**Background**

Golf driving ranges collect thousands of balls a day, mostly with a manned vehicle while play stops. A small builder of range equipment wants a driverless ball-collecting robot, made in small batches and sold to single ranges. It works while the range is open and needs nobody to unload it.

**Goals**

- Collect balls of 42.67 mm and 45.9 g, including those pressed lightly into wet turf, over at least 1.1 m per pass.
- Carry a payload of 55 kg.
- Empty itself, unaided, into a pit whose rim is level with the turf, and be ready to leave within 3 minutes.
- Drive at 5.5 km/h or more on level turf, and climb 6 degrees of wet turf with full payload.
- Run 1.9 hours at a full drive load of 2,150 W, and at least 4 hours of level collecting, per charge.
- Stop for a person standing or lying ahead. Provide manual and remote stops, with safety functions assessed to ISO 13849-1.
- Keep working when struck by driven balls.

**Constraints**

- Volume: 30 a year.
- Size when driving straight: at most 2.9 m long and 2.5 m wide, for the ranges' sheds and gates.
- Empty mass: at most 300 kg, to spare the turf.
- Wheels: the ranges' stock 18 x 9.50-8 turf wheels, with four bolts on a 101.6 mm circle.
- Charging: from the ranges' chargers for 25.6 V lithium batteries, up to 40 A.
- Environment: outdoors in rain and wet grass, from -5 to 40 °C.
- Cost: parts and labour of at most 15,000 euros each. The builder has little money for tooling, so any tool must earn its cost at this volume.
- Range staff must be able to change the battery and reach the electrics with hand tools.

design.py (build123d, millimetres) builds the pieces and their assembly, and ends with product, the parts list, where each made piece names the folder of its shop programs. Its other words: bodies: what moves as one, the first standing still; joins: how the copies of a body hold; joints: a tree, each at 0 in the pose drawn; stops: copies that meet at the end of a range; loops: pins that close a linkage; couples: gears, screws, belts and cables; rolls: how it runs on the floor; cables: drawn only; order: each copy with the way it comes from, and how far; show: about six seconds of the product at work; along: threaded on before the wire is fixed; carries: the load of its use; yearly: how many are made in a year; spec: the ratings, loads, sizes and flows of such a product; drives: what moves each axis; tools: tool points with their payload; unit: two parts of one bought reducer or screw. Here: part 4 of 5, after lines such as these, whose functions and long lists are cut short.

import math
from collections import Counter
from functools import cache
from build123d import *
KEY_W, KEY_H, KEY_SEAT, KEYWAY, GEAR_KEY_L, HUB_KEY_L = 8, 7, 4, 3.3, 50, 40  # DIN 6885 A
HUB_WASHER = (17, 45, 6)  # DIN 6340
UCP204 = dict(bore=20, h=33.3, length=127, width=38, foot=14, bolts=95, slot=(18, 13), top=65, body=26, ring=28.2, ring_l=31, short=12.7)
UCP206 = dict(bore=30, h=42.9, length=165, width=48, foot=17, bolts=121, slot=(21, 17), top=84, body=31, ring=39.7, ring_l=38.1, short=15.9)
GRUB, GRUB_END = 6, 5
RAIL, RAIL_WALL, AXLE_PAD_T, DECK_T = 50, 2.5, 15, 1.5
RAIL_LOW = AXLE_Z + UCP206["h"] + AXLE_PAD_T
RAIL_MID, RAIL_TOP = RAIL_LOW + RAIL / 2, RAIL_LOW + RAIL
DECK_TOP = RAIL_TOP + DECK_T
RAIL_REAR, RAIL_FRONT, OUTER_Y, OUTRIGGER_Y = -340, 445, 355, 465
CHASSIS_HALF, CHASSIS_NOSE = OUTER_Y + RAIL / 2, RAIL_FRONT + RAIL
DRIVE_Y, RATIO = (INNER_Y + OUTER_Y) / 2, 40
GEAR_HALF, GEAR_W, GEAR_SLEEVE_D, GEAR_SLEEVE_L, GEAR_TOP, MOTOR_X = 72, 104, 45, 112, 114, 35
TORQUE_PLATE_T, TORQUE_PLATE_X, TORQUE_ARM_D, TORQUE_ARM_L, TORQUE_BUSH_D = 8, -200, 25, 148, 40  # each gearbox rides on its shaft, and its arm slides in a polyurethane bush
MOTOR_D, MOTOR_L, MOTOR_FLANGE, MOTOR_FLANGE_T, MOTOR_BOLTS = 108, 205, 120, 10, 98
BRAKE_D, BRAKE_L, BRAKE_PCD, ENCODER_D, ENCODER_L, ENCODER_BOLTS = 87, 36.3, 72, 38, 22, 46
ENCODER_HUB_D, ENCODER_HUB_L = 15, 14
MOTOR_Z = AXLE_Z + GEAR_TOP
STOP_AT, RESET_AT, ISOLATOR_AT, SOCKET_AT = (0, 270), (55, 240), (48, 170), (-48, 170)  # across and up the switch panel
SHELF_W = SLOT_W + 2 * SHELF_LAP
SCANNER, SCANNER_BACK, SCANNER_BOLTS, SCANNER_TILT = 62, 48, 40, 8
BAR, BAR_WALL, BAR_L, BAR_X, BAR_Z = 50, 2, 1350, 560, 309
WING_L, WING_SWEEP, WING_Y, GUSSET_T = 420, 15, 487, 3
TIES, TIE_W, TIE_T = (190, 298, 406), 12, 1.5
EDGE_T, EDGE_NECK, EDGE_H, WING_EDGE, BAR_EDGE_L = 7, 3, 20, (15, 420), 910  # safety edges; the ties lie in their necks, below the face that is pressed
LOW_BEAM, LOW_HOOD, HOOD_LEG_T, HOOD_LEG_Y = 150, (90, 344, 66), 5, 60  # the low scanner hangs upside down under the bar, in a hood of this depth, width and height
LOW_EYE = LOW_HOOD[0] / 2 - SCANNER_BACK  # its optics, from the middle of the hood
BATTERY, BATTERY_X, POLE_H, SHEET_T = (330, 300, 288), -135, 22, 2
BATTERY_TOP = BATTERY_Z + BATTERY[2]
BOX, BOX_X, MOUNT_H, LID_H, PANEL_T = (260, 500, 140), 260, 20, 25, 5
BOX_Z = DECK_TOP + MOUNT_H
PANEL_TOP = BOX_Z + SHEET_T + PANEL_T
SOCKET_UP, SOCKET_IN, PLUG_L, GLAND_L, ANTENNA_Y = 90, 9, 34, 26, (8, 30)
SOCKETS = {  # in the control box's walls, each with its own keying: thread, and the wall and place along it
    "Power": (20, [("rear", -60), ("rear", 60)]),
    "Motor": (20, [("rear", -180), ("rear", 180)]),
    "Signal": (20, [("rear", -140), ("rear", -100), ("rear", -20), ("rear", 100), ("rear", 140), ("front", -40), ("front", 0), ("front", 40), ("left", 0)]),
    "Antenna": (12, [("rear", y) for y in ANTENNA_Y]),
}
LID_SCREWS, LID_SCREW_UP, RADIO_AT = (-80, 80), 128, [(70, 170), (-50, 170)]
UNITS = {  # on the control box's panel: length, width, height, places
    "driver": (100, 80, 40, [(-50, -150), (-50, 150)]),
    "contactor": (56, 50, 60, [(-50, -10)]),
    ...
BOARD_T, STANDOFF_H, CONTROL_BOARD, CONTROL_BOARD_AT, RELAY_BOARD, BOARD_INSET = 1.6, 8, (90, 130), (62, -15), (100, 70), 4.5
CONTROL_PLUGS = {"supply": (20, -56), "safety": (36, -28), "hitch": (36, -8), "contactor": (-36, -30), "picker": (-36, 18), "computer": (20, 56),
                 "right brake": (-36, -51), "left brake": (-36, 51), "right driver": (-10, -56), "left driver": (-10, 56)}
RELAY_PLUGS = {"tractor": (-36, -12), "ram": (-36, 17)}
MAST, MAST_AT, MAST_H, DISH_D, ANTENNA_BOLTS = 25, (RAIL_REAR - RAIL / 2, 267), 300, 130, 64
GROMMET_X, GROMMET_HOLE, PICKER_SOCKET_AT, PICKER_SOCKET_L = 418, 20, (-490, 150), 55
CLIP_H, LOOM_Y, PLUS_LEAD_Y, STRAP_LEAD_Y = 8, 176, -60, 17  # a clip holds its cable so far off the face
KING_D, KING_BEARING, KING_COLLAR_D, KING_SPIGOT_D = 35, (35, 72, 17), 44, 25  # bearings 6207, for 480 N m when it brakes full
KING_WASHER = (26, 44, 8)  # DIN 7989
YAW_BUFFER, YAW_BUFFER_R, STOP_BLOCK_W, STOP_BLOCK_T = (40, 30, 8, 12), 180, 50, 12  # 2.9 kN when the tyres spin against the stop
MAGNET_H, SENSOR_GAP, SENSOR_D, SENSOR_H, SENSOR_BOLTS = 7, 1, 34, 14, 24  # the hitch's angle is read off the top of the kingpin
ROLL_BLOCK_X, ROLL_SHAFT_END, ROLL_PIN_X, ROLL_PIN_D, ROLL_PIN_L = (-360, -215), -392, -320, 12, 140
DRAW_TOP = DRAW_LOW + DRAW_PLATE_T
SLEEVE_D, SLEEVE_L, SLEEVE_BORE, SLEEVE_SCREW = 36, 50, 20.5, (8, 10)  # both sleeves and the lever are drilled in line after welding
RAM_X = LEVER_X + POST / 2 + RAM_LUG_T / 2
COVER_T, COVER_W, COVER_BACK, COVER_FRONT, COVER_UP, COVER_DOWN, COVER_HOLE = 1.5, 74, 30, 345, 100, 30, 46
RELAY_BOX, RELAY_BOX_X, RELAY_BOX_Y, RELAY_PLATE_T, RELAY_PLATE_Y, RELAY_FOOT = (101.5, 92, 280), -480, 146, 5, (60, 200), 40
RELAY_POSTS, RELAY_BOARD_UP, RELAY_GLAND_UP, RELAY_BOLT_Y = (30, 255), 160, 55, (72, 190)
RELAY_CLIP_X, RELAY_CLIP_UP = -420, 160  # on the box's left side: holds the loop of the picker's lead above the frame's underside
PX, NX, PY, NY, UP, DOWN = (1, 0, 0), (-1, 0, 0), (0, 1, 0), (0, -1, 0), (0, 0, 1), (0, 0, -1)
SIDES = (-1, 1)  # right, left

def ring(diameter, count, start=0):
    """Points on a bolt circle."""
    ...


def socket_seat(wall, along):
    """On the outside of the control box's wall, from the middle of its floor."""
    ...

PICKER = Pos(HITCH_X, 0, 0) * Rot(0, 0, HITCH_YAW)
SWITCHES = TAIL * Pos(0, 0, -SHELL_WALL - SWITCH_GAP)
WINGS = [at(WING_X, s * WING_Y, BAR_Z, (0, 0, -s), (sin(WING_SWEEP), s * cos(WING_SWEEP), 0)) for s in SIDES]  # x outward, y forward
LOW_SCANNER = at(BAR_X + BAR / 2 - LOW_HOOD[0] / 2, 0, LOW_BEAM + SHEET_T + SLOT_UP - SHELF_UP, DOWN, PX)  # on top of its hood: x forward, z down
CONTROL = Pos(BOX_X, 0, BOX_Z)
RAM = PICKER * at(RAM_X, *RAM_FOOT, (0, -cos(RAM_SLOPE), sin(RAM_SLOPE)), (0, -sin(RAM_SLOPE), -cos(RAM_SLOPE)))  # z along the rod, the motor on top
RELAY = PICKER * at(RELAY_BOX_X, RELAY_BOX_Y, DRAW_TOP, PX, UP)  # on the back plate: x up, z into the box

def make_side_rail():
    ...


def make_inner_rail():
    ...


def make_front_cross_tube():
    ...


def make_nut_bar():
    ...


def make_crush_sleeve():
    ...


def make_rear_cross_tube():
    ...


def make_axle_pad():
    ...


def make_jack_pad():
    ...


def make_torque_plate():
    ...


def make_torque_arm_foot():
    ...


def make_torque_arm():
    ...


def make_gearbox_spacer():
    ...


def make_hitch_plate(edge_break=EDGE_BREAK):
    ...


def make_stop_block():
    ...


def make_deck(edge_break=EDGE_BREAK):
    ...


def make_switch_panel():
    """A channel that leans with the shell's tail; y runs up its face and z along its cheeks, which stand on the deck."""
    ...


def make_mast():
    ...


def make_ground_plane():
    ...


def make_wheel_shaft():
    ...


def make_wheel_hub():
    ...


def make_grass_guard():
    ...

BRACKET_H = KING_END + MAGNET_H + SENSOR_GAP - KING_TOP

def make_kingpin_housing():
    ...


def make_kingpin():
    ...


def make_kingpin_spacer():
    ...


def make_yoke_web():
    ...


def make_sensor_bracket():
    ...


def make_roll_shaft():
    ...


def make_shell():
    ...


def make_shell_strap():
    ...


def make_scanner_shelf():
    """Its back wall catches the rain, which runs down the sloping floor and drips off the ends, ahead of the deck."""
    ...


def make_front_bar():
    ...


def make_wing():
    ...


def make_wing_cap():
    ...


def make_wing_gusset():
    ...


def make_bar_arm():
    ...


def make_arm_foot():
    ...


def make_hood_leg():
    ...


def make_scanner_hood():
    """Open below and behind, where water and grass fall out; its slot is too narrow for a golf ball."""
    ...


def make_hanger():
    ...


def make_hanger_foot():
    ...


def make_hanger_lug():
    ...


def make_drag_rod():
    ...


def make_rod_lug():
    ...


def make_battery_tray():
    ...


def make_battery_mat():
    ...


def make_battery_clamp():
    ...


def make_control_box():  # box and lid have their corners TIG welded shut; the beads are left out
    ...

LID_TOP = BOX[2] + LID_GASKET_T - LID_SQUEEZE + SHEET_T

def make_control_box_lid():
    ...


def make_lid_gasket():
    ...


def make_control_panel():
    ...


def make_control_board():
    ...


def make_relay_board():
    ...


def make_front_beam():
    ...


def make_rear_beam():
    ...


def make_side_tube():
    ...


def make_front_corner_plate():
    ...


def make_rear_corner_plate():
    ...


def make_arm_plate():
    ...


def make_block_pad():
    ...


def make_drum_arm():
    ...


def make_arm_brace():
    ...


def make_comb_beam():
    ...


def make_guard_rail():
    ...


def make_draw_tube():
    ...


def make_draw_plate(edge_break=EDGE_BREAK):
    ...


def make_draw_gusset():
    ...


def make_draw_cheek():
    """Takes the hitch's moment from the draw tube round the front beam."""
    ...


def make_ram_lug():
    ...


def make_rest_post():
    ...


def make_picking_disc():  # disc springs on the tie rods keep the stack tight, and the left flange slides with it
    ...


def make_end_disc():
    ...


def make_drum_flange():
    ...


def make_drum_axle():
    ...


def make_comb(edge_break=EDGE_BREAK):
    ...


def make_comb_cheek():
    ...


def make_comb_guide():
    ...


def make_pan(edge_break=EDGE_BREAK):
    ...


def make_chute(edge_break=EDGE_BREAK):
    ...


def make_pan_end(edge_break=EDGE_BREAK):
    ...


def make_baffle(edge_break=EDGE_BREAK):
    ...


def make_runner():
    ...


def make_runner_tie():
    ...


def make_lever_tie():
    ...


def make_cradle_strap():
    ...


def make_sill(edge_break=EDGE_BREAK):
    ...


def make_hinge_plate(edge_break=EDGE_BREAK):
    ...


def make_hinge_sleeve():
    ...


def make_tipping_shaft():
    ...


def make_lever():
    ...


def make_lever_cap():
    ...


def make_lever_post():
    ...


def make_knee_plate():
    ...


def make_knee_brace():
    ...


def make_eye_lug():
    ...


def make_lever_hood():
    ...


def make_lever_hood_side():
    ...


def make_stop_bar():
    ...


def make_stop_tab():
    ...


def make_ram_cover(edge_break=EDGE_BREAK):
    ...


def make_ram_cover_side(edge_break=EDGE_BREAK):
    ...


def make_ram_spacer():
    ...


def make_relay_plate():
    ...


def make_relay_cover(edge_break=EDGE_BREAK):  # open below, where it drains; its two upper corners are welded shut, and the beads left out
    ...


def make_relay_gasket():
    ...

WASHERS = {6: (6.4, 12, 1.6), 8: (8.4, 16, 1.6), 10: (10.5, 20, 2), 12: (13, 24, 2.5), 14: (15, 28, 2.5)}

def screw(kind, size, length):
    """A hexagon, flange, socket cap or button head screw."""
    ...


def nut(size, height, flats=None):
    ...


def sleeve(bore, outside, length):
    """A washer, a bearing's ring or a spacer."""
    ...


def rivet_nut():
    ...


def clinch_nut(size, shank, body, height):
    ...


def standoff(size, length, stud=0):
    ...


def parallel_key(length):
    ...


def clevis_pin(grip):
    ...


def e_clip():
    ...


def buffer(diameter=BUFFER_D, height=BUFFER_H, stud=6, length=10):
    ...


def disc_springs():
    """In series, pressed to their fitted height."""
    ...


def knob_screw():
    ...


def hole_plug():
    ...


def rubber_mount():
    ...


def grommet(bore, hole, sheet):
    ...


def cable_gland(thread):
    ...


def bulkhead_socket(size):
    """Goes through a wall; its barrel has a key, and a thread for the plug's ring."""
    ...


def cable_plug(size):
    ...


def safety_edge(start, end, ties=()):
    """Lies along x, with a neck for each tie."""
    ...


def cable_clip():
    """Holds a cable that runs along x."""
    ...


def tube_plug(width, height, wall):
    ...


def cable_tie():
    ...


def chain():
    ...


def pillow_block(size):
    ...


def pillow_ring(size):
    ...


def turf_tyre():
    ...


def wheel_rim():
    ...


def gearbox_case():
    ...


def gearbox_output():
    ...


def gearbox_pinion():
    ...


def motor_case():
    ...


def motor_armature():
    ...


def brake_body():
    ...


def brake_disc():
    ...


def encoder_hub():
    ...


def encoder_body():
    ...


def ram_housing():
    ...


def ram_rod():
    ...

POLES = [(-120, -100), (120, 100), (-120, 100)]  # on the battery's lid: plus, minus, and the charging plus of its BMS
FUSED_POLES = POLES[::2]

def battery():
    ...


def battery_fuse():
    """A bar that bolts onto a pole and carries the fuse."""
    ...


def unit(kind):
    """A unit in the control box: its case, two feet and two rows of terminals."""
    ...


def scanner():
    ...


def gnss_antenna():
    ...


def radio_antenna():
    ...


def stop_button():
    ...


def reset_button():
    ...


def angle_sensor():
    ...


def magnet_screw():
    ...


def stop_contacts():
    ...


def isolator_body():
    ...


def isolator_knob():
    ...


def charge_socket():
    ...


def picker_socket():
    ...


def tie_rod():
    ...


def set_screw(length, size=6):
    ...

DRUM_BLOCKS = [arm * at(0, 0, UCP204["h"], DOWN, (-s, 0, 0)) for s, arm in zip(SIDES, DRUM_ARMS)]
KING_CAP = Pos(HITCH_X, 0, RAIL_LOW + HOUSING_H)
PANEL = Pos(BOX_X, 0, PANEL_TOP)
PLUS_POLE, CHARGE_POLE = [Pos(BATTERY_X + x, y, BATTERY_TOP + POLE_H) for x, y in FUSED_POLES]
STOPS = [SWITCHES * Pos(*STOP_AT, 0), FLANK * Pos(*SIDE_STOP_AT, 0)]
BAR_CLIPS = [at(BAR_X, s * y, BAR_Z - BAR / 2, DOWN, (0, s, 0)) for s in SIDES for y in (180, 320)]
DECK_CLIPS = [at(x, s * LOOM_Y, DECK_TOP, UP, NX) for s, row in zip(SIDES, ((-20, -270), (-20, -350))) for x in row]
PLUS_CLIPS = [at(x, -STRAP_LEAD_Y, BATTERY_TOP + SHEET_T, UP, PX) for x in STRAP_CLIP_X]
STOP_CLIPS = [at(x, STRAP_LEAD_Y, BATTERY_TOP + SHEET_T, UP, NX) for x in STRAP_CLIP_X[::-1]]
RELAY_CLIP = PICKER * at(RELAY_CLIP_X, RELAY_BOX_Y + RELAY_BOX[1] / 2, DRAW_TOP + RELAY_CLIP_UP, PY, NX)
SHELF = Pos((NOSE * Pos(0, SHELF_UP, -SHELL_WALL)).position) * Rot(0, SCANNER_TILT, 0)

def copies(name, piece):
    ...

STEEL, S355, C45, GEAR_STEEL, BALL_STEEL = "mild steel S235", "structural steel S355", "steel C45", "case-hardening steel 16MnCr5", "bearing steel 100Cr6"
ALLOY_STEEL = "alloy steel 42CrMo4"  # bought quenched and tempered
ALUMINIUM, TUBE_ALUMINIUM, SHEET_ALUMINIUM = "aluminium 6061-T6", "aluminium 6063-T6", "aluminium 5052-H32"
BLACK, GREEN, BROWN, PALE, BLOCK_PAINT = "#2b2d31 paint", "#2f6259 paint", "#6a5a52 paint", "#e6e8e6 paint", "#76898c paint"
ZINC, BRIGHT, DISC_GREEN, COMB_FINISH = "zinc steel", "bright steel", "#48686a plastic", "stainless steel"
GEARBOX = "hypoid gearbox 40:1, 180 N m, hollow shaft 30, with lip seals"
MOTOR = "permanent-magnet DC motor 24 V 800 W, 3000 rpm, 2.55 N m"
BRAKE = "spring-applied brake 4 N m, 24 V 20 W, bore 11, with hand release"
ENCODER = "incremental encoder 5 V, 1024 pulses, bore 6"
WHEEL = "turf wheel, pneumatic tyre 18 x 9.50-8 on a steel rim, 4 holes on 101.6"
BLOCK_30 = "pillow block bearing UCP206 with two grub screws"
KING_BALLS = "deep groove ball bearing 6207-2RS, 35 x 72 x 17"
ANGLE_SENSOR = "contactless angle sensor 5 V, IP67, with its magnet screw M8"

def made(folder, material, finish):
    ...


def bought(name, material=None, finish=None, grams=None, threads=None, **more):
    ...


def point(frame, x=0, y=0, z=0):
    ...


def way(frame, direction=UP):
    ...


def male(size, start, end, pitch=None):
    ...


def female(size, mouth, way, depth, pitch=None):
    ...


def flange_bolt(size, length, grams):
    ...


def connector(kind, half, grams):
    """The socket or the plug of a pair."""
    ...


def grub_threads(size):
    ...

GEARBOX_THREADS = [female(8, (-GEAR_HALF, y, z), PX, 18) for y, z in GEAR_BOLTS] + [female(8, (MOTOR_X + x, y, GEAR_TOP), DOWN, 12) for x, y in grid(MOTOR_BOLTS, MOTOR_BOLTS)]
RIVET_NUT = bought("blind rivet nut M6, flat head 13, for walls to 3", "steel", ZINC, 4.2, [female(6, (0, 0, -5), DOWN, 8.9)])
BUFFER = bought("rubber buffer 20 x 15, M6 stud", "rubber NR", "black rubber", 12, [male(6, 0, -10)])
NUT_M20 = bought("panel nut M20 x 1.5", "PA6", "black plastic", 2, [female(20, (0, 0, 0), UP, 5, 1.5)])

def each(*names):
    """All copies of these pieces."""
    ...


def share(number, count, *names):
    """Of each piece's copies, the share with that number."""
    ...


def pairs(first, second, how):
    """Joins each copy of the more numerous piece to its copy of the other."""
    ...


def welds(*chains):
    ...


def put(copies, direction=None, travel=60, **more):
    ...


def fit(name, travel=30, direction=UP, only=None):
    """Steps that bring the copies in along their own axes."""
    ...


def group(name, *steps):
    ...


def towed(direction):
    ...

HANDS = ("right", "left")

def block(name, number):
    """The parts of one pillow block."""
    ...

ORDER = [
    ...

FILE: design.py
    group("cradle", put("Hinge plate"), put("Hinge sleeve", DOWN), put("Runner", UP), put(each("Runner tie", "Lever tie"), UP), put("Lever", towed(PX)), fit("Lever cap"), put("Stop bar", UP), put("Stop tab", UP),
          put("Lever post", UP), put(each("Sill", "Cradle strap"), UP, 20), put("Knee brace", towed(PX)), put("Knee plate", towed(NY)), put("Eye lug", towed(PX)), put("Lever hood", UP, 100), put("Lever hood side", UP, 100),
          put(["Stop screw nut-2"], UP), put("Stop screw", UP, 120), put(["Stop screw nut-1"], DOWN, 80), put(["@pan"], UP), fit("Pan screw"), fit("Pan nut")),
    group("roll shaft", put("Roll shaft"), put(block("Roll", 1), towed(NX), 220), fit("Roll stop pin", 120), put(block("Roll", 0), towed(NX), 70)),
    group("ram", put("Ram cover"), fit("Ram cover side"), fit("Ram grommet"), put(each("Ram housing", "Ram rod"), way(RAM, DOWN), 500), put("Ram spacer", way(RAM, PX), 50)),
    group("relay box", put("Relay plate"), fit("Relay gland", 20), fit("Relay gland nut"), fit("Relay standoff"), fit("Cover standoff"), fit("Standoff screw"), fit("Relay gasket"),
          fit("Relay board"), fit("Relay board screw"), put("Relay cover", towed(PX), 110), fit("Relay cover screw"), fit("Cable clip", 10, only=each("Cable clip")[-1:])),
    group("picker", put("Front beam"), put("Side tube", UP), put("Rear beam", towed(NX)), *[put(share(k, 2, "Front corner plate", "Rear corner plate"), towed((0, s, 0)), 20) for k, s in enumerate(SIDES)],
          put("Arm plate", towed(NX)), put("Drum arm", towed(NX)), put("Arm brace", UP), put("Comb beam", towed(PX)), put("Guard rail", UP), fit("Block pad"),
          put(each("Draw tube", "Draw gusset", "Rest post"), UP), put("Draw cheek", UP), put("Draw plate", UP), put("Ram lug", UP),
          fit("Corner plug"), fit("Comb rivet nut"), fit("Rest buffer"), fit("Roll buffer"),
          put(["@drum"], way(DRUM_BLOCKS[0]), 200), fit("Drum block washer"), fit("Drum block bolt"), put(["@comb"], towed(PX), 180), fit("Comb screw"),
          *[put(block("Tipping", k), UP) for k in range(2)], fit("Tipping block washer"), fit("Tipping block bolt"),
          put(["@cradle"], UP, 200), put("Tipping shaft", towed(PX), 540), fit("Sleeve set screw", 15),
          put(["@roll shaft"], UP), fit("Roll block washer"), fit("Roll block bolt", 55), fit("Roll block nut"),
          put(["@ram"], way(RAM, NX), 80), fit("Foot pin", 90), fit("Eye pin", 40), fit("Pin clip", 20, NX), put(["@relay box"], UP), fit("Relay plate screw")),
    put(["@picker"], towed(NX), 180), *fit("Hitch washer"), *fit("Hitch bolt", 70),
]

# ---- Joins: steel is MIG welded, aluminium and stainless steel TIG welded
JOINS = [
    *welds(("Side rail", "Rear cross tube"), ("Inner rail", "Rear cross tube"), ("Side rail", "Front cross tube"), ("Inner rail", "Front cross tube"), ("Crush sleeve", "Front cross tube"), ("Nut bar", "Front cross tube"), ("Jack pad", "Side rail"), ("Torque plate", "Side rail"),
           ("Torque plate", "Inner rail"), ("Hitch plate", "Rear cross tube"), ("Stop block", "Hitch plate"), ("Deck", "Side rail"), ("Deck", "Rear cross tube"), ("Deck", "Front cross tube"),
           ("Deck", "Inner rail"), ("Switch panel", "Deck"), ("Mast", "Deck"), ("Ground plane", "Mast"), ("Battery tray", "Deck")),
    *[[pad, rail, "weld"] for pad, rail in zip(each("Axle pad"), ("Inner rail-1", "Side rail-1", "Inner rail-2", "Side rail-2"))],
    *welds(("Kingpin", "Yoke web"), ("Torque arm", "Torque arm foot"), ("Bar arm", "Front bar"), ("Arm foot", "Bar arm"), ("Hood leg", "Front bar"), ("Scanner hood", "Hood leg"), ("Wing gusset", "Front bar"), ("Wing gusset", "Wing"), ("Wing cap", "Wing"),
           ("Hanger foot", "Hanger"), ("Hanger lug", "Hanger"), ("Rod lug", "Drag rod")),
    *welds(("Side tube", "Front beam"), ("Side tube", "Rear beam"), ("Front corner plate", "Front beam"), ("Front corner plate", "Side tube"), ("Rear corner plate", "Rear beam"), ("Rear corner plate", "Side tube"),
           ("Arm plate", "Rear beam"), ("Drum arm", "Arm plate"), ("Arm brace", "Drum arm"), ("Comb beam", "Arm brace"), ("Guard rail", "Drum arm"), ("Draw tube", "Front beam"),
           ("Draw gusset", "Front beam"), ("Draw cheek", "Draw tube"), ("Draw cheek", "Front beam"), ("Draw plate", "Draw tube"), ("Draw plate", "Draw gusset"), ("Ram lug", "Draw plate"), ("Comb cheek", "Comb"), ("Comb guide", "Comb")),
    *[[pad, tube, "weld"] for pad, tube in zip(each("Block pad", "Rest post"), ("Side tube-1", "Side tube-1", "Drum arm-1", "Drum arm-2", "Side tube-2", "Side tube-2"))],
    *welds(("Hinge sleeve", "Hinge plate"), ("Hinge sleeve", "Runner"), ("Runner", "Hinge plate"), ("Lever cap", "Lever"), ("Lever tie", "Lever"), ("Stop bar", "Lever tie"), ("Stop tab", "Stop bar"), ("Lever post", "Lever"), ("Sill", "Runner"), ("Sill", "Lever"),
           ("Knee brace", "Lever post"), ("Knee plate", "Knee brace"), ("Knee plate", "Sill"), ("Eye lug", "Lever post"), ("Lever hood", "Lever post"), ("Lever hood side", "Lever hood"), ("Ram cover side", "Ram cover"), ("Chute", "Pan"), ("Pan end", "Pan"), ("Baffle", "Pan")),
    *[[cross, runner, "weld"] for cross in each("Runner tie", "Cradle strap") for runner in each("Runner")], ["Lever tie-1", "Runner-2", "weld"],
    *pairs("Deck clinch nut", "Deck", "press"), *pairs("Box clinch nut", "Control box", "press"),
    *pairs("Kingpin outer ring", "Kingpin housing", "press"), *pairs("Roll stop pin", "Roll shaft", "press"),
    *pairs("Wing plug", "Wing", "press"), *pairs("Bar plug", "Front bar", "press"), *pairs("Corner plug", "Front corner plate", "press"), *pairs("Ram grommet", "Ram housing", "press"),
    *pairs("Isolator knob", "Isolator", "press"),
    *pairs("Rail rivet nut", "Side rail", "crimp"), *pairs("Comb rivet nut", "Comb beam", "crimp"),
    *pairs("Battery mat", "Battery tray", "glue"), *pairs("Shell strap", "Shell", "glue"), *pairs("Lid gasket", "Control box lid", "glue"), *pairs("Bumper strip", "Wing", "glue"), *pairs("Wing tie", "Wing", "tie"),
    *pairs("Middle strip", "Front bar", "glue"), *pairs("Relay gasket", "Relay plate", "glue"),
    *[[clip, f"{face}-1", "glue"] for clip, face in zip(each("Cable clip"), 4 * ["Front bar"] + 4 * ["Deck"] + 4 * ["Battery clamp"] + ["Relay cover"])],
]

# ---- Electrics
# 25.6 V main rail, 84 A, 165 A peak: battery, 125 A fuse on its pole, isolator, plus block, contactor, both motor drivers; 25 mm2 leads, back by the minus bar.
# 25.6 V auxiliary rail, 10 A: branch fuse to the converter and the control board; from there to the safety controller and the stop receiver.
# 25.6 V charging rail, 40 A: socket, 40 A fuse on the battery's charging pole, back by its minus pole.
# 12 V rail, 5 A: converter to the computer, which feeds the scanners and the antennas. 5 V for the logic, the hitch's angle sensor and the ram's potentiometer is made on the control board.
# Each motor (42 A, 82 A peak, two leads of 10 mm2) and its encoder hang on that side's driver; each brake (0.83 A) on an output of the control board.
# The safety controller reads, each on two channels, both stop buttons, the stop receiver, the three safety edges, both scanners' fields and the charging socket's pilot.
# Any of them takes the drivers' torque off and opens both its pairs of force-guided contacts: one pair feeds contactor coil and brakes (2 A), the other the ram (4 A).
# It checks these and the contactor's mirror contact, and closes again only on the reset button. Held in, that button lets the robot creep back off a pressed edge.
# The low scanner's field guards a person who lies close to the bar, under the upper scanner's beam.
# The upper scanner's field reaches 2.7 m past the bar, where its beam runs low enough for a lying person. The robot brakes in 0.55 m from full speed, and a wider field slows it first: the edges guard it only at a creep.
# The ram is reversed by the relay board, which has its supply and two signals from the control board and hands back the ram's position.
# The ram's current, read by a shunt and its amplifier as it lifts the pan off its rests, weighs the load. The control cuts the ram at the current for 3 kN. The hitch's angle limits the steering. CAN links computer, board and drivers, with a TVS array at each of the board's plugs.
# Battery, charging and motor leads are single cores; the others carry their return in the same sheath. Each lead outside the control box ends there in a plug.
SOCKET_Z, BOARD_TOP = BOX_Z + SOCKET_UP, PANEL_TOP + STANDOFF_H + BOARD_T
POLE_Z, LOOM_Z = BATTERY_TOP + 12, BOX_Z + 112
GAP_X = 66  # between the battery and the control box


def via(x, y, z, direction, body="chassis", frame=Pos()):
    return [body, point(frame, x, y, z), way(frame, Vector(direction).normalized())]


def back(*route):
    """The same way, run from its other end."""
    return [[body, place, [-v for v in direction]] for body, place, direction in route[::-1]]


def cable(diameter, colour, *route):
    return {"d": diameter, "finish": f"{colour} rubber", "through": list(route)}


def clipped(*clips, body="chassis"):
    return [via(0, 0, CLIP_H, PX, body, clip) for clip in clips]


def inside(wall, along, up=0):
    """The back of a socket in the control box."""
    return via(up, 0, -SOCKET_IN, UP, frame=CONTROL * socket_seat(wall, along))


def outside(wall, along, up=0):
    """The tail of that socket's plug."""
    return via(up, 0, PLUG_L, UP, frame=CONTROL * socket_seat(wall, along))


def terminal(kind, end, across=0, number=0):
    length, _, height, places = UNITS[kind]
    return via(places[number][0] + end * (length - 16) / 2, places[number][1] + across, height, UP, frame=PANEL)


def on_board(plug):
    x, y = CONTROL_PLUGS[plug]
    return via(BOX_X + CONTROL_BOARD_AT[0] + x, CONTROL_BOARD_AT[1] + y, BOARD_TOP, UP)


def jumper(diameter, colour, first, second):
    """A lead that arches from one terminal to another."""
    a, b = Vector(first[1]), Vector(second[1])
    middle = (a + b) / 2
    return cable(diameter, colour, first, via(middle.X, middle.Y, max(a.Z, b.Z) + 4.5 * diameter + 12, (b.X - a.X, b.Y - a.Y, 0)), *back(second))


def to_socket(diameter, colour, start, wall, along, up=0):
    """A lead from a terminal, over the other units, to a socket."""
    a, b = Vector(start[1]), Vector(point(CONTROL * socket_seat(wall, along), z=-50))
    middle = (a + b) / 2
    return cable(diameter, colour, start, via(middle.X, middle.Y, LOOM_Z, (b.X - a.X, b.Y - a.Y, 0)), inside(wall, along, up))


def drive_cables(k):
    s, top, mast_top, cores = SIDES[k], MOTOR_Z + MOTOR_L, DECK_TOP + MAST_H + 10, (("red", 3.5), ("black", -3.5))
    return [
        *[cable(6, colour, terminal("driver", -1, s * (26 + 2 * up), k), inside("rear", s * 180, up)) for colour, up in cores],
        *[cable(6, colour, outside("rear", s * 180, up), via(GAP_X + up, s * 180, SOCKET_Z + 38, UP), via(92, s * 212, top - 24 - up, (0.2, s, 0)), via(96, s * (DRIVE_Y - 22), top - 24 - up, (0, s, 0))) for colour, up in cores],
        to_socket(4, "black", on_board(f"{HANDS[k]} brake"), "rear", s * 140, 2.5),
        cable(4, "black", outside("rear", s * 140, 2.5), via(GAP_X + 10, s * 140, SOCKET_Z + 50, UP), via(MOTOR_X + 15, s * 180, top + 24, (-0.3, s, 0)), via(MOTOR_X, s * (DRIVE_Y - BRAKE_D / 2), top + 24, (0, s, 0))),
        cable(4, "grey", terminal("driver", -1, -s * 10, k), inside("rear", s * 140, -2.5)),
        cable(4, "grey", outside("rear", s * 140, -2.5), via(GAP_X, s * 140, SOCKET_Z + 50, UP), via(MOTOR_X + 10, s * 190, top + BRAKE_L + 14, (-0.2, s, 0)), via(MOTOR_X, s * (DRIVE_Y - ENCODER_D / 2), top + BRAKE_L + 14, (0, s, 0))),
        jumper(9, "red", terminal("contactor", -1, s * 12), terminal("driver", 1, -s * 25, k)),
        jumper(9, "black", terminal("earth bar", SIDES[1 - k]), terminal("driver", 1, s * 25 if k else 0, k)),
        jumper(3, "blue", on_board(f"{HANDS[k]} driver"), terminal("driver", 1, s * 32, k)),
        jumper(3, "yellow", terminal("safety", 1, s * 4), terminal("driver", 1, s * 14, k)),
        to_socket(4, "black", terminal("computer", -1, s * 8 - 30), "rear", ANTENNA_Y[k]),
        cable(4, "black", outside("rear", ANTENNA_Y[k]), via(GAP_X + 12, ANTENNA_Y[k], SOCKET_Z + 60, UP), via(GAP_X + 12, ANTENNA_Y[k], BATTERY_TOP - 67, UP), via(0, s * 50, BATTERY_TOP + 46, (-1, s * 0.7, 0)),
              via(MAST_AT[0] + 110, s * MAST_AT[1], mast_top, NX), via(MAST_AT[0] + 48, s * MAST_AT[1], mast_top, NX)),
        cable(4, "black", *through_deck(-1.5, 2.5 * s, 2.5 * s), via(RAIL_FRONT + 20, s * 30, RAIL_LOW - 5, (1, s, 0)), *clipped(*BAR_CLIPS[2 * k:2 * k + 2]), via(BAR_X + BAR / 2 + 6, s * (WING_Y - 90), BAR_Z - BAR / 2 - 4, (0.5, s, 0)),
              via(-12, BAR / 2 + 3, 0, PX, frame=WINGS[k]), via(WING_EDGE[0], BAR / 2 + 3, 0, PX, frame=WINGS[k])),
    ]


def through_deck(x, y, up):
    """From the safety edges' plug down through the grommet."""
    return [outside("front", -40, up), via(BOX_X + BOX[0] / 2 + PLUG_L + 24 + x, y - 25, SOCKET_Z - 30, DOWN), via(GROMMET_X + x, y, DECK_TOP + 12, DOWN), via(GROMMET_X + x, y, RAIL_LOW + 20, DOWN)]


def towing(x, y, z, direction):
    return via(x, y, z, direction, "picker", PICKER)


def into_relay_box(across, plug):
    """From behind the relay box, through a gland and up to the board's terminals."""
    return [via(RELAY_GLAND_UP, across, z, UP, "picker", RELAY) for z in (-RELAY_PLATE_T - GLAND_L - 1, 11)] + [via(RELAY_GLAND_UP + 35, across, 42, PX, "picker", RELAY), via(RELAY_BOARD_UP + RELAY_PLUGS[plug][0], RELAY_PLUGS[plug][1], STANDOFF_H + BOARD_T, DOWN, "picker", RELAY)]


PLUS_X, PLUS_Y, MINUS_X, MINUS_Y = BATTERY_X + POLES[0][0], POLES[0][1], BATTERY_X + POLES[1][0], POLES[1][1]
SCANNER_X = BOX_X + BOX[0] / 2 + 70  # between the control box and the nose
CABLES = [
    *drive_cables(0), *drive_cables(1),
    cable(9, "red", via(-55, 0, 19, NX, frame=PLUS_POLE), via(PLUS_X - 125, PLUS_Y + 22, POLE_Z - 25, (-1, 0.3, -1.5)), via(ISOLATOR_AT[0] + 11, ISOLATOR_AT[1], -48, UP, frame=SWITCHES)),
    cable(9, "red", via(ISOLATOR_AT[0] - 11, ISOLATOR_AT[1], -48, DOWN, frame=SWITCHES), via(-345, -35, BATTERY_TOP + 2, (1, 0.2, 0.6)), *clipped(*PLUS_CLIPS),
          via(GAP_X - 46, PLUS_LEAD_Y + 6, BATTERY_TOP + 20, (1, -0.3, 0)), via(GAP_X - 4, PLUS_LEAD_Y, BATTERY_TOP - 22, DOWN), via(GAP_X - 4, PLUS_LEAD_Y, SOCKET_Z + 42, DOWN), *back(outside("rear", PLUS_LEAD_Y))),
    cable(9, "red", terminal("fuse", -1, 4), inside("rear", PLUS_LEAD_Y)),
    cable(9, "black", via(MINUS_X + 14, MINUS_Y, POLE_Z, PX), via(GAP_X - 40, MINUS_Y - 4, POLE_Z, (1, -0.2, 0)), via(GAP_X - 4, 80, POLE_Z - 40, (0, -0.3, -1)), via(GAP_X - 4, 64, SOCKET_Z + 42, (0, -0.2, -1)), *back(outside("rear", 60))),
    cable(9, "black", terminal("earth bar", -1), inside("rear", 60)),
    cable(7, "orange", via(SOCKET_AT[0] + 5, SOCKET_AT[1], -32, DOWN, frame=SWITCHES), via(PLUS_X - 135, -PLUS_Y - 28, POLE_Z - 25, (1, 0.35, 1)), via(-55, 0, 19, PX, frame=CHARGE_POLE)),
    cable(7, "black", via(SOCKET_AT[0] - 5, SOCKET_AT[1], -32, DOWN, frame=SWITCHES), via(PLUS_X - 135, MINUS_Y, POLE_Z - 35, (1, 0.6, 1)), via(PLUS_X - 40, MINUS_Y + 28, POLE_Z, PX), via(PLUS_X + 40, MINUS_Y + 28, POLE_Z, PX), via(MINUS_X - 14, MINUS_Y, POLE_Z, PX)),
    cable(3, "yellow", via(SOCKET_AT[0], SOCKET_AT[1] + 8, -32, DOWN, frame=SWITCHES), via(SOCKET_AT[0] / 2, RESET_AT[1] - 15, -75, PY, frame=SWITCHES), via(STOP_AT[0] - 8, STOP_AT[1], -47, UP, frame=SWITCHES)),
    cable(3, "yellow", via(*RESET_AT, -47, DOWN, frame=SWITCHES), via(RESET_AT[0] / 2 + 4, RESET_AT[1] + 15, -70, (-3, 2, 0), frame=SWITCHES), via(STOP_AT[0] + 8, STOP_AT[1], -47, UP, frame=SWITCHES)),
    to_socket(6, "yellow", terminal("safety", -1, 10), "rear", -20),
    cable(6, "yellow", outside("rear", -20), via(GAP_X + 6, -20, SOCKET_Z + 45, UP), via(GAP_X + 6, -18, BATTERY_TOP - 20, UP), via(GAP_X - 34, -10, BATTERY_TOP + 16, (-1, 0.3, 0)),
          *clipped(*STOP_CLIPS), via(-330, 14, BATTERY_TOP + 9, NX), via(*STOP_AT, -47, UP, frame=SWITCHES)),
    jumper(9, "red", terminal("fuse", 1), terminal("contactor", 1, 14)),
    jumper(4, "red", terminal("fuse", 1, -8), terminal("converter", -1, 12)),
    jumper(4, "black", terminal("earth bar", 1, 4), terminal("converter", -1, -12)),
    jumper(4, "red", terminal("converter", -1), on_board("supply")),
    jumper(4, "red", terminal("converter", 1), terminal("computer", 1, -35)),
    jumper(3, "blue", on_board("computer"), terminal("computer", -1)),
    jumper(3, "yellow", on_board("contactor"), terminal("contactor", 1, -10)),
    jumper(4, "red", on_board("safety"), terminal("safety", 1, 11)),
    jumper(3, "yellow", terminal("safety", -1, 3), terminal("contactor", 1, -18)),
    jumper(3, "yellow", terminal("receiver", 1), terminal("safety", -1, -3)),
    cable(3, "black", terminal("computer", 1, 30), via(*RADIO_AT[0], LID_TOP - 12, UP, frame=CONTROL)),
    cable(3, "black", terminal("receiver", -1), via(*RADIO_AT[1], LID_TOP - 12, UP, frame=CONTROL)),
    to_socket(5, "yellow", terminal("safety", 1, -11), "front", -40),
    cable(4, "black", *through_deck(3, 0, 0), via(RAIL_FRONT + 20, 0, RAIL_LOW - 5, PX), via(BAR_X + 12, 0, BAR_Z - BAR / 2 - 12, PX), via(BAR_X + BAR / 2 + 4, 0, BAR_Z - EDGE_H / 2, UP)),
    to_socket(4, "grey", on_board("hitch"), "rear", -100),
    cable(4, "grey", outside("rear", -100), via(GAP_X, -125, SOCKET_Z - 35, (-0.2, -0.6, -1)), *clipped(*DECK_CLIPS[:2]), via(-345, -120, DECK_TOP + 35, (-0.4, 1, 0.6)), via(SENSOR_D / 2, 0, BRACKET_H + SENSOR_H / 2, NX, frame=KING_CAP)),
    # The leads of the upper scanner and of the flank's stop button lie in loops, so that the shell can be lifted before they are unplugged.
    to_socket(4, "yellow", terminal("safety", -1, -10), "left", 0),
    cable(4, "yellow", outside("left", 0), via(BOX_X - 40, 335, SOCKET_Z - 40, (-1, 0, -1)), via(120, 345, DECK_TOP + 3, NX), via(-200, 340, DECK_TOP + 3, NX), via(-250, 290, DECK_TOP + 80, UP), via(40, 0, -95, (-1, 0.6, 0), frame=STOPS[1]),
          via(0, 0, -47, UP, frame=STOPS[1])),
    to_socket(6, "blue", terminal("computer", 1, -10), "front", 40, 2.5),
    to_socket(3, "yellow", terminal("safety", 1), "front", 40, -3),
    cable(6, "blue", outside("front", 40), via(SCANNER_X - 5, 90, SOCKET_Z - 8, PY), via(SCANNER_X - 5, 215, DECK_TOP + 55, DOWN), via(SCANNER_X + 10, 140, DECK_TOP + 4, NY),
          via(SCANNER_X + 10, -140, DECK_TOP + 4, NY), via(SCANNER_X - 5, -SHELF_W / 2 - 70, SOCKET_Z - 20, UP), via(-SCANNER_BACK, -SHELF_W / 2, 11, PY, frame=SHELF), via(-SCANNER_BACK, -SCANNER / 2, 10, PY, frame=SHELF)),
    # The low scanner's lead runs down between the deck's front edge and the shell, and stays when the shell is lifted.
    to_socket(3, "blue", terminal("computer", -1, 20), "front", 0, 2.5),
    cable(3, "yellow", terminal("safety", 1, 15), via(BOX_X + 75, -100, LOOM_Z + 10, PY), inside("front", 0, -3)),
    cable(5, "yellow", outside("front", 0), via(CHASSIS_NOSE + 12, 24, DECK_TOP + 22, DOWN), via(CHASSIS_NOSE + 12, 24, RAIL_LOW + 7, DOWN), via(CHASSIS_NOSE - 25, 24, LOW_BEAM + 55, DOWN),
          via(LOW_EYE - SCANNER / 2, -24, SHEET_T + 13, PX, frame=LOW_SCANNER)),
    to_socket(6, "black", on_board("picker"), "rear", 100),
    cable(6, "black", outside("rear", 100), via(GAP_X, 125, SOCKET_Z - 35, (-0.2, 0.6, -1)), *clipped(*DECK_CLIPS[2:]), via(-450, 160, DECK_TOP + 48, (-1, -0.3, 0)), via(*PICKER_SOCKET_AT, RAIL_TOP + 10, DOWN)),
    # From the plug the picker's lead swings out beside the hitch, with slack for its whole range.
    cable(6, "black", via(*PICKER_SOCKET_AT, RAIL_TOP - PICKER_SOCKET_L, DOWN), towing(-190, 275, DRAW_TOP + 50, (-1, 0, 0.2)), *clipped(RELAY_CLIP, body="picker"),
          towing(RELAY_BOX_X - 5, 210, DRAW_TOP + RELAY_CLIP_UP, NX), towing(RELAY_BOX_X - 56, 230, DRAW_TOP + RELAY_GLAND_UP + 45, DOWN),
          towing(RELAY_BOX_X - 56, 190, DRAW_TOP + RELAY_GLAND_UP, NY), *into_relay_box(-20, "tractor")),
    cable(6, "black", via(-41, 0, 7, DOWN, "ram", RAM), towing(RAM_X - 20, -40, DRAW_TOP + 20, (-0.6, 1, 0)), towing(RELAY_BOX_X - 56, 100, DRAW_TOP + RELAY_GLAND_UP, PY), *into_relay_box(20, "ram")),
]

if __name__ == "__main__":
    assembly = Compound(children=[
        *copies("Rear cross tube", make_rear_cross_tube()),  # Rear cross tube
        *copies("Side rail", make_side_rail()),  # Side rail
        *copies("Inner rail", make_inner_rail()),  # Inner rail
        *copies("Front cross tube", make_front_cross_tube()),  # Front cross tube
        *copies("Crush sleeve", make_crush_sleeve()),  # Crush sleeve
        *copies("Nut bar", make_nut_bar()),  # Nut bar
        *copies("Axle pad", make_axle_pad()),  # Axle pad
        *copies("Jack pad", make_jack_pad()),  # Jack pad
        *copies("Torque plate", make_torque_plate()),  # Torque plate
        *copies("Hitch plate", make_hitch_plate()),  # Hitch plate
        *copies("Stop block", make_stop_block()),  # Stop block
        *copies("Deck", make_deck()),  # Deck
        *copies("Switch panel", make_switch_panel()),  # Switch panel
        *copies("Mast", make_mast()),  # Mast
        *copies("Ground plane", make_ground_plane()),  # Ground plane
        *copies("Battery tray", make_battery_tray()),  # Battery tray
        *copies("Deck clinch nut", clinch_nut(6, 8.7, 11, 4)),  # Deck clinch nut
        *copies("Rail rivet nut", rivet_nut()),  # Rail rivet nut
        *copies("Yaw buffer", buffer(*YAW_BUFFER)),  # Yaw buffer
        *copies("Deck grommet", grommet(14, GROMMET_HOLE, DECK_T)),  # Deck grommet
        *copies("Picker socket", picker_socket()),  # Picker socket
        *copies("Picker socket nut", nut(20, 5, 24)),  # Picker socket nut
        *copies("Cable clip", cable_clip()),  # Cable clip
        *copies("Wheel shaft", make_wheel_shaft()),  # Wheel shaft
        *copies("Gearbox key", parallel_key(GEAR_KEY_L)),  # Gearbox key
        *copies("Hub key", parallel_key(HUB_KEY_L)),  # Hub key
        *copies("Gearbox case", gearbox_case()),  # Gearbox case
        *copies("Gearbox output", gearbox_output()),  # Gearbox output
        *copies("Gearbox pinion", gearbox_pinion()),  # Gearbox pinion
        *copies("Gearbox spacer", make_gearbox_spacer()),  # Gearbox spacer
        *copies("Torque arm foot", make_torque_arm_foot()),  # Torque arm foot
        *copies("Torque arm", make_torque_arm()),  # Torque arm
        *copies("Torque bush", grommet(TORQUE_ARM_D, TORQUE_BUSH_D, TORQUE_PLATE_T)),  # Torque bush
        *copies("Gearbox screw", screw("cap", 8, 25)),  # Gearbox screw
        *copies("Axle block", pillow_block(UCP206)),  # Axle block
        *copies("Axle block ring", pillow_ring(UCP206)),  # Axle block ring
        *copies("Axle block grub screw", set_screw(GRUB)),  # Axle block grub screw
        *copies("Axle block washer", sleeve(*WASHERS[14])),  # Axle block washer
        *copies("Axle block bolt", screw("hexagon", 14, 40)),  # Axle block bolt
        *copies("Motor stator", motor_case()),  # Motor stator
        *copies("Motor armature", motor_armature()),  # Motor armature
        *copies("Motor screw", screw("cap", 8, 20)),  # Motor screw
        *copies("Brake disc", brake_disc()),  # Brake disc
        *copies("Brake body", brake_body()),  # Brake body
        *copies("Brake screw", screw("cap", 4, 45)),  # Brake screw
        *copies("Encoder hub", encoder_hub()),  # Encoder hub
        *copies("Encoder set screw", set_screw(4, 3)),  # Encoder set screw
        *copies("Encoder body", encoder_body()),  # Encoder body
        *copies("Encoder screw", screw("cap", 3, 8)),  # Encoder screw
        *copies("Grass guard", make_grass_guard()),  # Grass guard
        *copies("Wheel hub", make_wheel_hub()),  # Wheel hub
        *copies("Hub washer", sleeve(*HUB_WASHER)),  # Hub washer
        *copies("Hub nut", nut(16, 19.6)),  # Hub nut
        *copies("Rim", wheel_rim()),  # Rim
        *copies("Tyre", turf_tyre()),  # Tyre
        *copies("Wheel bolt", screw("flange", 12, 20)),  # Wheel bolt
        *copies("Kingpin housing", make_kingpin_housing()),  # Kingpin housing
        *copies("Housing screw", screw("cap", 8, 30)),  # Housing screw
        *copies("Kingpin outer ring", sleeve(46.2, *KING_BEARING[1:])),  # Kingpin outer ring
        *copies("Kingpin inner ring", sleeve(KING_D, 46, KING_BEARING[2])),  # Kingpin inner ring
        *copies("Kingpin spacer", make_kingpin_spacer()),  # Kingpin spacer
        *copies("Kingpin", make_kingpin()),  # Kingpin
        *copies("Kingpin washer", sleeve(*KING_WASHER)),  # Kingpin washer
        *copies("Kingpin nut", nut(24, 28.7)),  # Kingpin nut
        *copies("Magnet screw", magnet_screw()),  # Magnet screw
        *copies("Sensor bracket", make_sensor_bracket()),  # Sensor bracket
        *copies("Bracket screw", screw("cap", 4, 10)),  # Bracket screw
        *copies("Angle sensor", angle_sensor()),  # Angle sensor
        *copies("Sensor screw", screw("cap", 3, 8)),  # Sensor screw
        *copies("Yoke web", make_yoke_web()),  # Yoke web
        *copies("Roll shaft", make_roll_shaft()),  # Roll shaft
        *copies("Hitch washer", sleeve(*WASHERS[14])),  # Hitch washer
        *copies("Hitch bolt", screw("hexagon", 14, 55)),  # Hitch bolt
        *copies("Roll stop pin", sleeve(7, ROLL_PIN_D, ROLL_PIN_L)),  # Roll stop pin
        *copies("Roll block", pillow_block(UCP206)),  # Roll block
        *copies("Roll block ring", pillow_ring(UCP206)),  # Roll block ring
        *copies("Roll block grub screw", set_screw(GRUB)),  # Roll block grub screw
        *copies("Roll block washer", sleeve(*WASHERS[14])),  # Roll block washer
        *copies("Roll block bolt", screw("hexagon", 14, 45)),  # Roll block bolt
        *copies("Roll block nut", nut(14, 17)),  # Roll block nut
        *copies("Roll buffer", buffer()),  # Roll buffer
        *copies("Battery mat", make_battery_mat()),  # Battery mat
        *copies("Battery", battery()),  # Battery
        *copies("Battery fuse", battery_fuse()),  # Battery fuse
        *copies("Charge fuse", battery_fuse()),  # Charge fuse
        *copies("Pole screw", screw("cap", 8, 16)),  # Pole screw
        *copies("Battery clamp", make_battery_clamp()),  # Battery clamp
        *copies("Clamp screw", screw("cap", 6, 12)),  # Clamp screw
        *copies("Box mount", rubber_mount()),  # Box mount
        *copies("Control box", make_control_box()),  # Control box
        *copies("Box clinch nut", clinch_nut(4, 5.4, 7.9, 2)),  # Box clinch nut
        *copies("Power socket", bulkhead_socket(SOCKETS["Power"][0])),  # Power socket
        *copies("Power plug", cable_plug(SOCKETS["Power"][0])),  # Power plug
        *copies("Motor socket", bulkhead_socket(SOCKETS["Motor"][0])),  # Motor socket
        *copies("Motor plug", cable_plug(SOCKETS["Motor"][0])),  # Motor plug
        *copies("Signal socket", bulkhead_socket(SOCKETS["Signal"][0])),  # Signal socket
        *copies("Signal plug", cable_plug(SOCKETS["Signal"][0])),  # Signal plug
        *copies("Antenna socket", bulkhead_socket(SOCKETS["Antenna"][0])),  # Antenna socket
        *copies("Antenna plug", cable_plug(SOCKETS["Antenna"][0])),  # Antenna plug
        *copies("Box socket nut", nut(20, 5, 24)),  # Box socket nut
        *copies("Antenna socket nut", nut(12, 4, 15)),  # Antenna socket nut
        *copies("Control panel", make_control_panel()),  # Control panel
        *copies("Panel screw", screw("cap", 6, 14)),  # Panel screw

        *copies("Motor driver", unit("driver")),  # Motor driver
        *copies("Contactor", unit("contactor")),  # Contactor
        *copies("Branch fuse", unit("fuse")),  # Branch fuse
        *copies("Minus bar", unit("earth bar")),  # Minus bar
        *copies("Converter", unit("converter")),  # Converter
        *copies("Computer", unit("computer")),  # Computer
        *copies("Safety controller", unit("safety")),  # Safety controller
        *copies("Stop receiver", unit("receiver")),  # Stop receiver
        *copies("Unit screw", screw("cap", 4, 8)),  # Unit screw
        *copies("Board standoff", standoff(3, STANDOFF_H, 4)),  # Board standoff
        *copies("Control board", make_control_board()),  # Control board
        *copies("Board screw", screw("cap", 3, 6)),  # Board screw
        *copies("Lid gasket", make_lid_gasket()),  # Lid gasket
        *copies("Control box lid", make_control_box_lid()),  # Control box lid
        *copies("Lid screw", screw("button", 4, 8)),  # Lid screw
        *copies("Radio antenna", radio_antenna()),  # Radio antenna
        *copies("Radio antenna nut", nut(12, 4, 15)),  # Radio antenna nut
        *copies("Satellite antenna", gnss_antenna()),  # Satellite antenna
        *copies("Antenna screw", screw("cap", 4, 8)),  # Antenna screw
        *copies("Stop button", stop_button()),  # Stop button
        *copies("Stop contacts", stop_contacts()),  # Stop contacts
        *copies("Reset button", reset_button()),  # Reset button
        *copies("Reset contacts", stop_contacts()),  # Reset contacts
        *copies("Panel nut", nut(22, 6, 27)),  # Panel nut
        *copies("Isolator", isolator_body()),  # Isolator
        *copies("Isolator knob", isolator_knob()),  # Isolator knob
        *copies("Charging socket", charge_socket()),  # Charging socket
        *copies("Socket nut", nut(30, 6, 36)),  # Socket nut
        *copies("Shell", make_shell()),  # Shell
        *copies("Shell strap", make_shell_strap()),  # Shell strap
        *copies("Strap screw", screw("button", 6, 16)),  # Strap screw
        *copies("Scanner shelf", make_scanner_shelf()),  # Scanner shelf
        *copies("Shelf screw", screw("button", 4, 12)),  # Shelf screw
        *copies("Shelf nut", nut(4, 5)),  # Shelf nut
        *copies("Scanner", scanner()),  # Scanner
        *copies("Scanner screw", screw("cap", 4, 8)),  # Scanner screw
        *copies("Front bar", make_front_bar()),  # Front bar
        *copies("Bar arm", make_bar_arm()),  # Bar arm
        *copies("Arm foot", make_arm_foot()),  # Arm foot
        *copies("Arm screw", screw("cap", 8, 60)),  # Arm screw
        *copies("Hood leg", make_hood_leg()),  # Hood leg
        *copies("Scanner hood", make_scanner_hood()),  # Scanner hood
        *copies("Wing", make_wing()),  # Wing
        *copies("Wing cap", make_wing_cap()),  # Wing cap
        *copies("Wing gusset", make_wing_gusset()),  # Wing gusset
        *copies("Wing plug", tube_plug(BAR, BAR, BAR_WALL)),  # Wing plug
        *copies("Bar plug", tube_plug(BAR, BAR, BAR_WALL)),  # Bar plug
        *copies("Bumper strip", safety_edge(*WING_EDGE, TIES)),  # Bumper strip
        *copies("Middle strip", safety_edge(0, BAR_EDGE_L)),  # Middle strip
        *copies("Wing tie", cable_tie()),  # Wing tie
        *copies("Hanger", make_hanger()),  # Hanger
        *copies("Hanger foot", make_hanger_foot()),  # Hanger foot
        *copies("Hanger screw", screw("cap", 8, 20)),  # Hanger screw
        *copies("Hanger lug", make_hanger_lug()),  # Hanger lug
        *copies("Chain", chain()),  # Chain
        *copies("Chain bolt", screw("flange", 6, 20)),  # Chain bolt
        *copies("Chain nut", nut(6, 7)),  # Chain nut
        *copies("Drag rod", make_drag_rod()),  # Drag rod
        *copies("Rod lug", make_rod_lug()),  # Rod lug
        *copies("Rod bolt", screw("flange", 6, 20)),  # Rod bolt
        *copies("Rod nut", nut(6, 7)),  # Rod nut
        *copies("Front beam", make_front_beam()),  # Front beam
        *copies("Rear beam", make_rear_beam()),  # Rear beam
        *copies("Side tube", make_side_tube()),  # Side tube
        *copies("Front corner plate", make_front_corner_plate()),  # Front corner plate
        *copies("Rear corner plate", make_rear_corner_plate()),  # Rear corner plate
        *copies("Corner plug", hole_plug()),  # Corner plug
        *copies("Arm plate", make_arm_plate()),  # Arm plate
        *copies("Block pad", make_block_pad()),  # Block pad
        *copies("Drum arm", make_drum_arm()),  # Drum arm
        *copies("Arm brace", make_arm_brace()),  # Arm brace
        *copies("Comb beam", make_comb_beam()),  # Comb beam
        *copies("Guard rail", make_guard_rail()),  # Guard rail
        *copies("Draw tube", make_draw_tube()),  # Draw tube
        *copies("Draw gusset", make_draw_gusset()),  # Draw gusset
        *copies("Draw cheek", make_draw_cheek()),  # Draw cheek
        *copies("Draw plate", make_draw_plate()),  # Draw plate
        *copies("Ram lug", make_ram_lug()),  # Ram lug
        *copies("Rest post", make_rest_post()),  # Rest post
        *copies("Rest buffer", buffer()),  # Rest buffer
        *copies("Drum axle", make_drum_axle()),  # Drum axle
        *copies("Picking disc", make_picking_disc()),  # Picking disc
        *copies("End disc", make_end_disc()),  # End disc
        *copies("Drum flange", make_drum_flange()),  # Drum flange
        *copies("Flange set screw", set_screw(10)),  # Flange set screw
        *copies("Tie rod", tie_rod()),  # Tie rod
        *copies("Disc springs", disc_springs()),  # Disc springs
        *copies("Tie rod nut", nut(8, 9.2)),  # Tie rod nut
        *copies("Drum block", pillow_block(UCP204)),  # Drum block
        *copies("Drum block ring", pillow_ring(UCP204)),  # Drum block ring
        *copies("Drum block grub screw", set_screw(GRUB)),  # Drum block grub screw
        *copies("Drum block washer", sleeve(*WASHERS[10])),  # Drum block washer
        *copies("Drum block bolt", screw("hexagon", 10, 30)),  # Drum block bolt
        *copies("Comb", make_comb()),  # Comb
        *copies("Comb cheek", make_comb_cheek()),  # Comb cheek
        *copies("Comb guide", make_comb_guide()),  # Comb guide
        *copies("Comb rivet nut", rivet_nut()),  # Comb rivet nut
        *copies("Comb screw", screw("button", 6, 16)),  # Comb screw
        *copies("Tipping block", pillow_block(UCP204)),  # Tipping block
        *copies("Tipping block ring", pillow_ring(UCP204)),  # Tipping block ring
        *copies("Tipping block grub screw", set_screw(GRUB)),  # Tipping block grub screw
        *copies("Tipping block washer", sleeve(*WASHERS[10])),  # Tipping block washer
        *copies("Tipping block bolt", screw("hexagon", 10, 30)),  # Tipping block bolt
        *copies("Tipping shaft", make_tipping_shaft()),  # Tipping shaft
        *copies("Sleeve set screw", set_screw(*SLEEVE_SCREW[::-1])),  # Sleeve set screw
        *copies("Hinge sleeve", make_hinge_sleeve()),  # Hinge sleeve
        *copies("Hinge plate", make_hinge_plate()),  # Hinge plate
        *copies("Runner", make_runner()),  # Runner
        *copies("Runner tie", make_runner_tie()),  # Runner tie
        *copies("Lever tie", make_lever_tie()),  # Lever tie
        *copies("Lever", make_lever()),  # Lever
        *copies("Lever cap", make_lever_cap()),  # Lever cap
        *copies("Sill", make_sill()),  # Sill
        *copies("Cradle strap", make_cradle_strap()),  # Cradle strap
        *copies("Lever post", make_lever_post()),  # Lever post
        *copies("Knee plate", make_knee_plate()),  # Knee plate
        *copies("Knee brace", make_knee_brace()),  # Knee brace
        *copies("Eye lug", make_eye_lug()),  # Eye lug
        *copies("Lever hood", make_lever_hood()),  # Lever hood
        *copies("Lever hood side", make_lever_hood_side()),  # Lever hood side
        *copies("Stop bar", make_stop_bar()),  # Stop bar
        *copies("Stop tab", make_stop_tab()),  # Stop tab
        *copies("Stop screw", knob_screw()),  # Stop screw
        *copies("Stop screw nut", nut(12, 10.8)),  # Stop screw nut
        *copies("Pan", make_pan()),  # Pan
        *copies("Chute", make_chute()),  # Chute
        *copies("Pan end", make_pan_end()),  # Pan end
        *copies("Baffle", make_baffle()),  # Baffle
        *copies("Pan screw", screw("button", 6, 16)),  # Pan screw
        *copies("Pan nut", nut(6, 7)),  # Pan nut
        *copies("Ram housing", ram_housing()),  # Ram housing
        *copies("Ram rod", ram_rod()),  # Ram rod
        *copies("Ram cover", make_ram_cover()),  # Ram cover
        *copies("Ram cover side", make_ram_cover_side()),  # Ram cover side
        *copies("Ram grommet", grommet(37, COVER_HOLE, COVER_T)),  # Ram grommet
        *copies("Ram spacer", make_ram_spacer()),  # Ram spacer
        *copies("Foot pin", clevis_pin(COVER_W + 0.5)),  # Foot pin
        *copies("Eye pin", clevis_pin(25.3)),  # Eye pin
        *copies("Pin clip", e_clip()),  # Pin clip
        *copies("Relay plate", make_relay_plate()),  # Relay plate
        *copies("Relay plate screw", screw("cap", 6, 12)),  # Relay plate screw
        *copies("Relay gland", cable_gland(15)),  # Relay gland
        *copies("Relay gland nut", nut(20, 5, 24)),  # Relay gland nut
        *copies("Relay standoff", standoff(3, STANDOFF_H, 4)),  # Relay standoff
        *copies("Relay board", make_relay_board()),  # Relay board
        *copies("Relay board screw", screw("cap", 3, 6)),  # Relay board screw
        *copies("Cover standoff", standoff(6, 100)),  # Cover standoff
        *copies("Standoff screw", screw("cap", 6, 16)),  # Standoff screw
        *copies("Relay gasket", make_relay_gasket()),  # Relay gasket
        *copies("Relay cover", make_relay_cover()),  # Relay cover
        *copies("Relay cover screw", screw("button", 6, 10)),  # Relay cover screw
    ])

product = {
    "name": "Golf-range ball collecting robot",
    "yearly": 30,
    "pieces": {
        # Chassis
        "Rear cross tube": made("rear_cross_tube", STEEL, BLACK),
        "Side rail": made("side_rail", STEEL, BLACK),
        "Inner rail": made("inner_rail", STEEL, BLACK),
        "Front cross tube": made("front_cross_tube", STEEL, BLACK),
        "Crush sleeve": made("crush_sleeve", STEEL, BLACK),
        "Nut bar": made("nut_bar", STEEL, BLACK),
        "Axle pad": made("axle_pad", STEEL, BLACK),
        "Jack pad": made("jack_pad", STEEL, BLACK),
        "Torque plate": made("torque_plate", STEEL, BLACK),
        "Hitch plate": made("hitch_plate", S355, BLACK),
        "Stop block": made("stop_block", STEEL, BLACK),
        "Deck": made("deck", STEEL, BLACK),
        "Switch panel": made("switch_panel", STEEL, BLACK),
        "Mast": made("mast", STEEL, BLACK),
        "Ground plane": made("ground_plane", STEEL, BLACK),
        "Battery tray": made("battery_tray", STEEL, BLACK),
        "Deck clinch nut": bought("CLINCH M6"),
        "Rail rivet nut": RIVET_NUT,
        "Yaw buffer": bought("rubber buffer 40 x 30, M8 stud, 70 Shore A", "rubber NR", "black rubber", 75, [male(8, 0, -YAW_BUFFER[3])]),
        "Deck grommet": bought("rubber grommet, hole 20, bore 14", "rubber EPDM", "black rubber", 2),
        "Picker socket": bought("bulkhead socket M20, seven poles, 10 A, IP67, with its keyed cable plug", "PA6", "black plastic", 40, [male(20, 0, -10, 1.5)]),
        "Picker socket nut": NUT_M20,
        "Cable clip": bought("self-adhesive cable clip 20 x 20 with releasable tie", "PA6", "black plastic", 2),
        # Drives
        "Wheel shaft": made("wheel_shaft", ALLOY_STEEL, ZINC),
        "Gearbox key": bought("parallel key DIN 6885 A 8 x 7 x 50", C45, BRIGHT, 21),
        "Hub key": bought("parallel key DIN 6885 A 8 x 7 x 40", C45, BRIGHT, 17),
        "Gearbox case": bought(GEARBOX, "aluminium A380", "dark grey paint", 3900, GEARBOX_THREADS),
        "Gearbox output": bought(GEARBOX, GEAR_STEEL, BRIGHT, 1700),
        "Gearbox pinion": bought(GEARBOX, GEAR_STEEL, BRIGHT, 400),
        "Gearbox spacer": made("gearbox_spacer", STEEL, ZINC),
        "Torque arm foot": made("torque_arm_foot", S355, ZINC),
        "Torque arm": made("torque_arm", S355, ZINC),
        "Torque bush": bought("polyurethane grommet bush, hole 40, bore 25, groove 8, 90 Shore A", "TPU", "black rubber", 14),
        "Gearbox screw": bought("ISO4762 M8x25", finish=ZINC),
        "Axle block": bought(BLOCK_30, "cast iron", BLOCK_PAINT, 1150),
        "Axle block ring": bought(BLOCK_30, BALL_STEEL, BRIGHT, 140, grub_threads(UCP206)),
        "Axle block grub screw": bought(BLOCK_30, "steel, class 45H", ZINC, 0.8, [male(GRUB, 0, -GRUB)]),
        "Axle block washer": bought("ISO7089 M14"),
        "Axle block bolt": bought("ISO4017 M14x40"),
        "Motor stator": bought(MOTOR, "steel, ferrite magnets", "black paint", 4600, [female(4, (x, y, MOTOR_L), DOWN, 12) for x, y in ring(BRAKE_PCD, 3, 60)]),
        "Motor armature": bought(MOTOR, "electrical steel, copper", "copper", 2600),
        "Motor screw": bought("ISO4762 M8x20", finish=ZINC),
        "Brake disc": bought(BRAKE, "steel hub, aluminium disc with linings", "black linings", 80),
        "Brake body": bought(BRAKE, STEEL, ZINC, 820, [female(3, (x, y, BRAKE_L), DOWN, 8) for x, y in ring(ENCODER_BOLTS, 2, 90)]),
        "Brake screw": bought("ISO4762 M4x45", finish=ZINC),
        "Encoder hub": bought(ENCODER, ALUMINIUM, "aluminium", 6, [female(3, (ENCODER_HUB_D / 2, 0, ENCODER_HUB_L / 2), NX, ENCODER_HUB_D / 2 - 3)]),
        "Encoder set screw": bought("ISO4026 M3x4", finish=ZINC),
        "Encoder body": bought(ENCODER, "PC", "black plastic", 35),
        "Encoder screw": bought("ISO4762 M3x8", finish=ZINC),
        "Grass guard": made("grass_guard", "HDPE", "black plastic"),
        "Wheel hub": made("wheel_hub", C45, ZINC),
        "Hub washer": bought("hardened washer DIN 6340 for M16, 17 x 45 x 6", "steel", ZINC, 64),
        "Hub nut": bought("ISO7040 M16"),
        "Rim": bought(WHEEL, STEEL, "#4c4d4b paint", 3000),
        "Tyre": bought(WHEEL, "rubber NR", "#3d3c39 rubber", 4800),
        "Wheel bolt": flange_bolt(12, 20, 45),
        # Hitch
        "Kingpin housing": made("kingpin_housing", ALUMINIUM, "aluminium"),
        "Housing screw": bought("ISO4762 M8x30", finish=ZINC),
        "Kingpin outer ring": bought(KING_BALLS, BALL_STEEL, BRIGHT, 200),
        "Kingpin inner ring": bought(KING_BALLS, BALL_STEEL, BRIGHT, 90),
        "Kingpin spacer": made("kingpin_spacer", STEEL, ZINC),
        "Kingpin": made("kingpin", S355, ZINC),
        "Kingpin washer": bought("thick washer DIN 7989 for M24, 26 x 44 x 8", "steel", ZINC, 62),
        "Kingpin nut": bought("ISO7040 M24"),
        "Magnet screw": bought(ANGLE_SENSOR, "stainless steel, magnet", "stainless steel", 12, [male(8, -1, -12)]),
        "Sensor bracket": made("sensor_bracket", SHEET_ALUMINIUM, "aluminium"),
        "Bracket screw": bought("ISO4762 M4x10", finish=ZINC),
        "Angle sensor": bought(ANGLE_SENSOR, "PBT-GF30", "black plastic", 25, [female(3, (0, s * SENSOR_BOLTS / 2, 0), UP, 8) for s in SIDES]),
        "Sensor screw": bought("ISO4762 M3x8", finish=ZINC),
        "Yoke web": made("yoke_web", S355, ZINC),
        "Roll shaft": made("roll_shaft", ALLOY_STEEL, ZINC),
        "Hitch washer": bought("ISO7089 M14"),
        "Hitch bolt": bought("ISO4017 M14x55"),
        "Roll stop pin": bought("spring pin ISO 8752 12 x 140", "spring steel", "blackened steel", 80),
        "Roll block": bought(BLOCK_30, "cast iron", BLOCK_PAINT, 1150),
        "Roll block ring": bought(BLOCK_30, BALL_STEEL, BRIGHT, 140, grub_threads(UCP206)),
        "Roll block grub screw": bought(BLOCK_30, "steel, class 45H", ZINC, 0.8, [male(GRUB, 0, -GRUB)]),
        "Roll block washer": bought("ISO7089 M14"),
        "Roll block bolt": bought("ISO4017 M14x45"),
        "Roll block nut": bought("ISO7040 M14"),
        "Roll buffer": BUFFER,
        # Battery and control box
        "Battery mat": made("battery_mat", "foam", "black foam"),
        "Battery": bought("LiFePO4 battery 25.6 V 200 Ah, 8 cells, sealed to IP65, with BMS protection and thermistors, 200 A", "ABS case, cells", "dark grey plastic", 40000, [female(8, (*pole, BATTERY[2] + POLE_H), DOWN, 14) for pole in FUSED_POLES]),
        "Battery fuse": bought("terminal fuse 125 A 58 V in its holder, for an M8 pole", "copper, PBT", "red plastic", 90),
        "Charge fuse": bought("terminal fuse 40 A 58 V in its holder, for an M8 pole", "copper, PBT", "red plastic", 90),
        "Pole screw": bought("ISO4762 M8x16", finish=ZINC),
        "Battery clamp": made("battery_clamp", S355, BLACK),
        "Clamp screw": bought("ISO4762 M6x12", finish=ZINC),
        "Box mount": bought("rubber buffer mount 20 x 20 M6, stud 10 mm and tapped hole", "rubber NR", "black rubber", 19, [male(6, 0, -10), female(6, (0, 0, MOUNT_H), DOWN, 8)]),
        "Control box": made("control_box", SHEET_ALUMINIUM, "aluminium"),
        "Box clinch nut": bought("CLINCH M4"),
        "Power socket": connector("Power", "socket", 35),
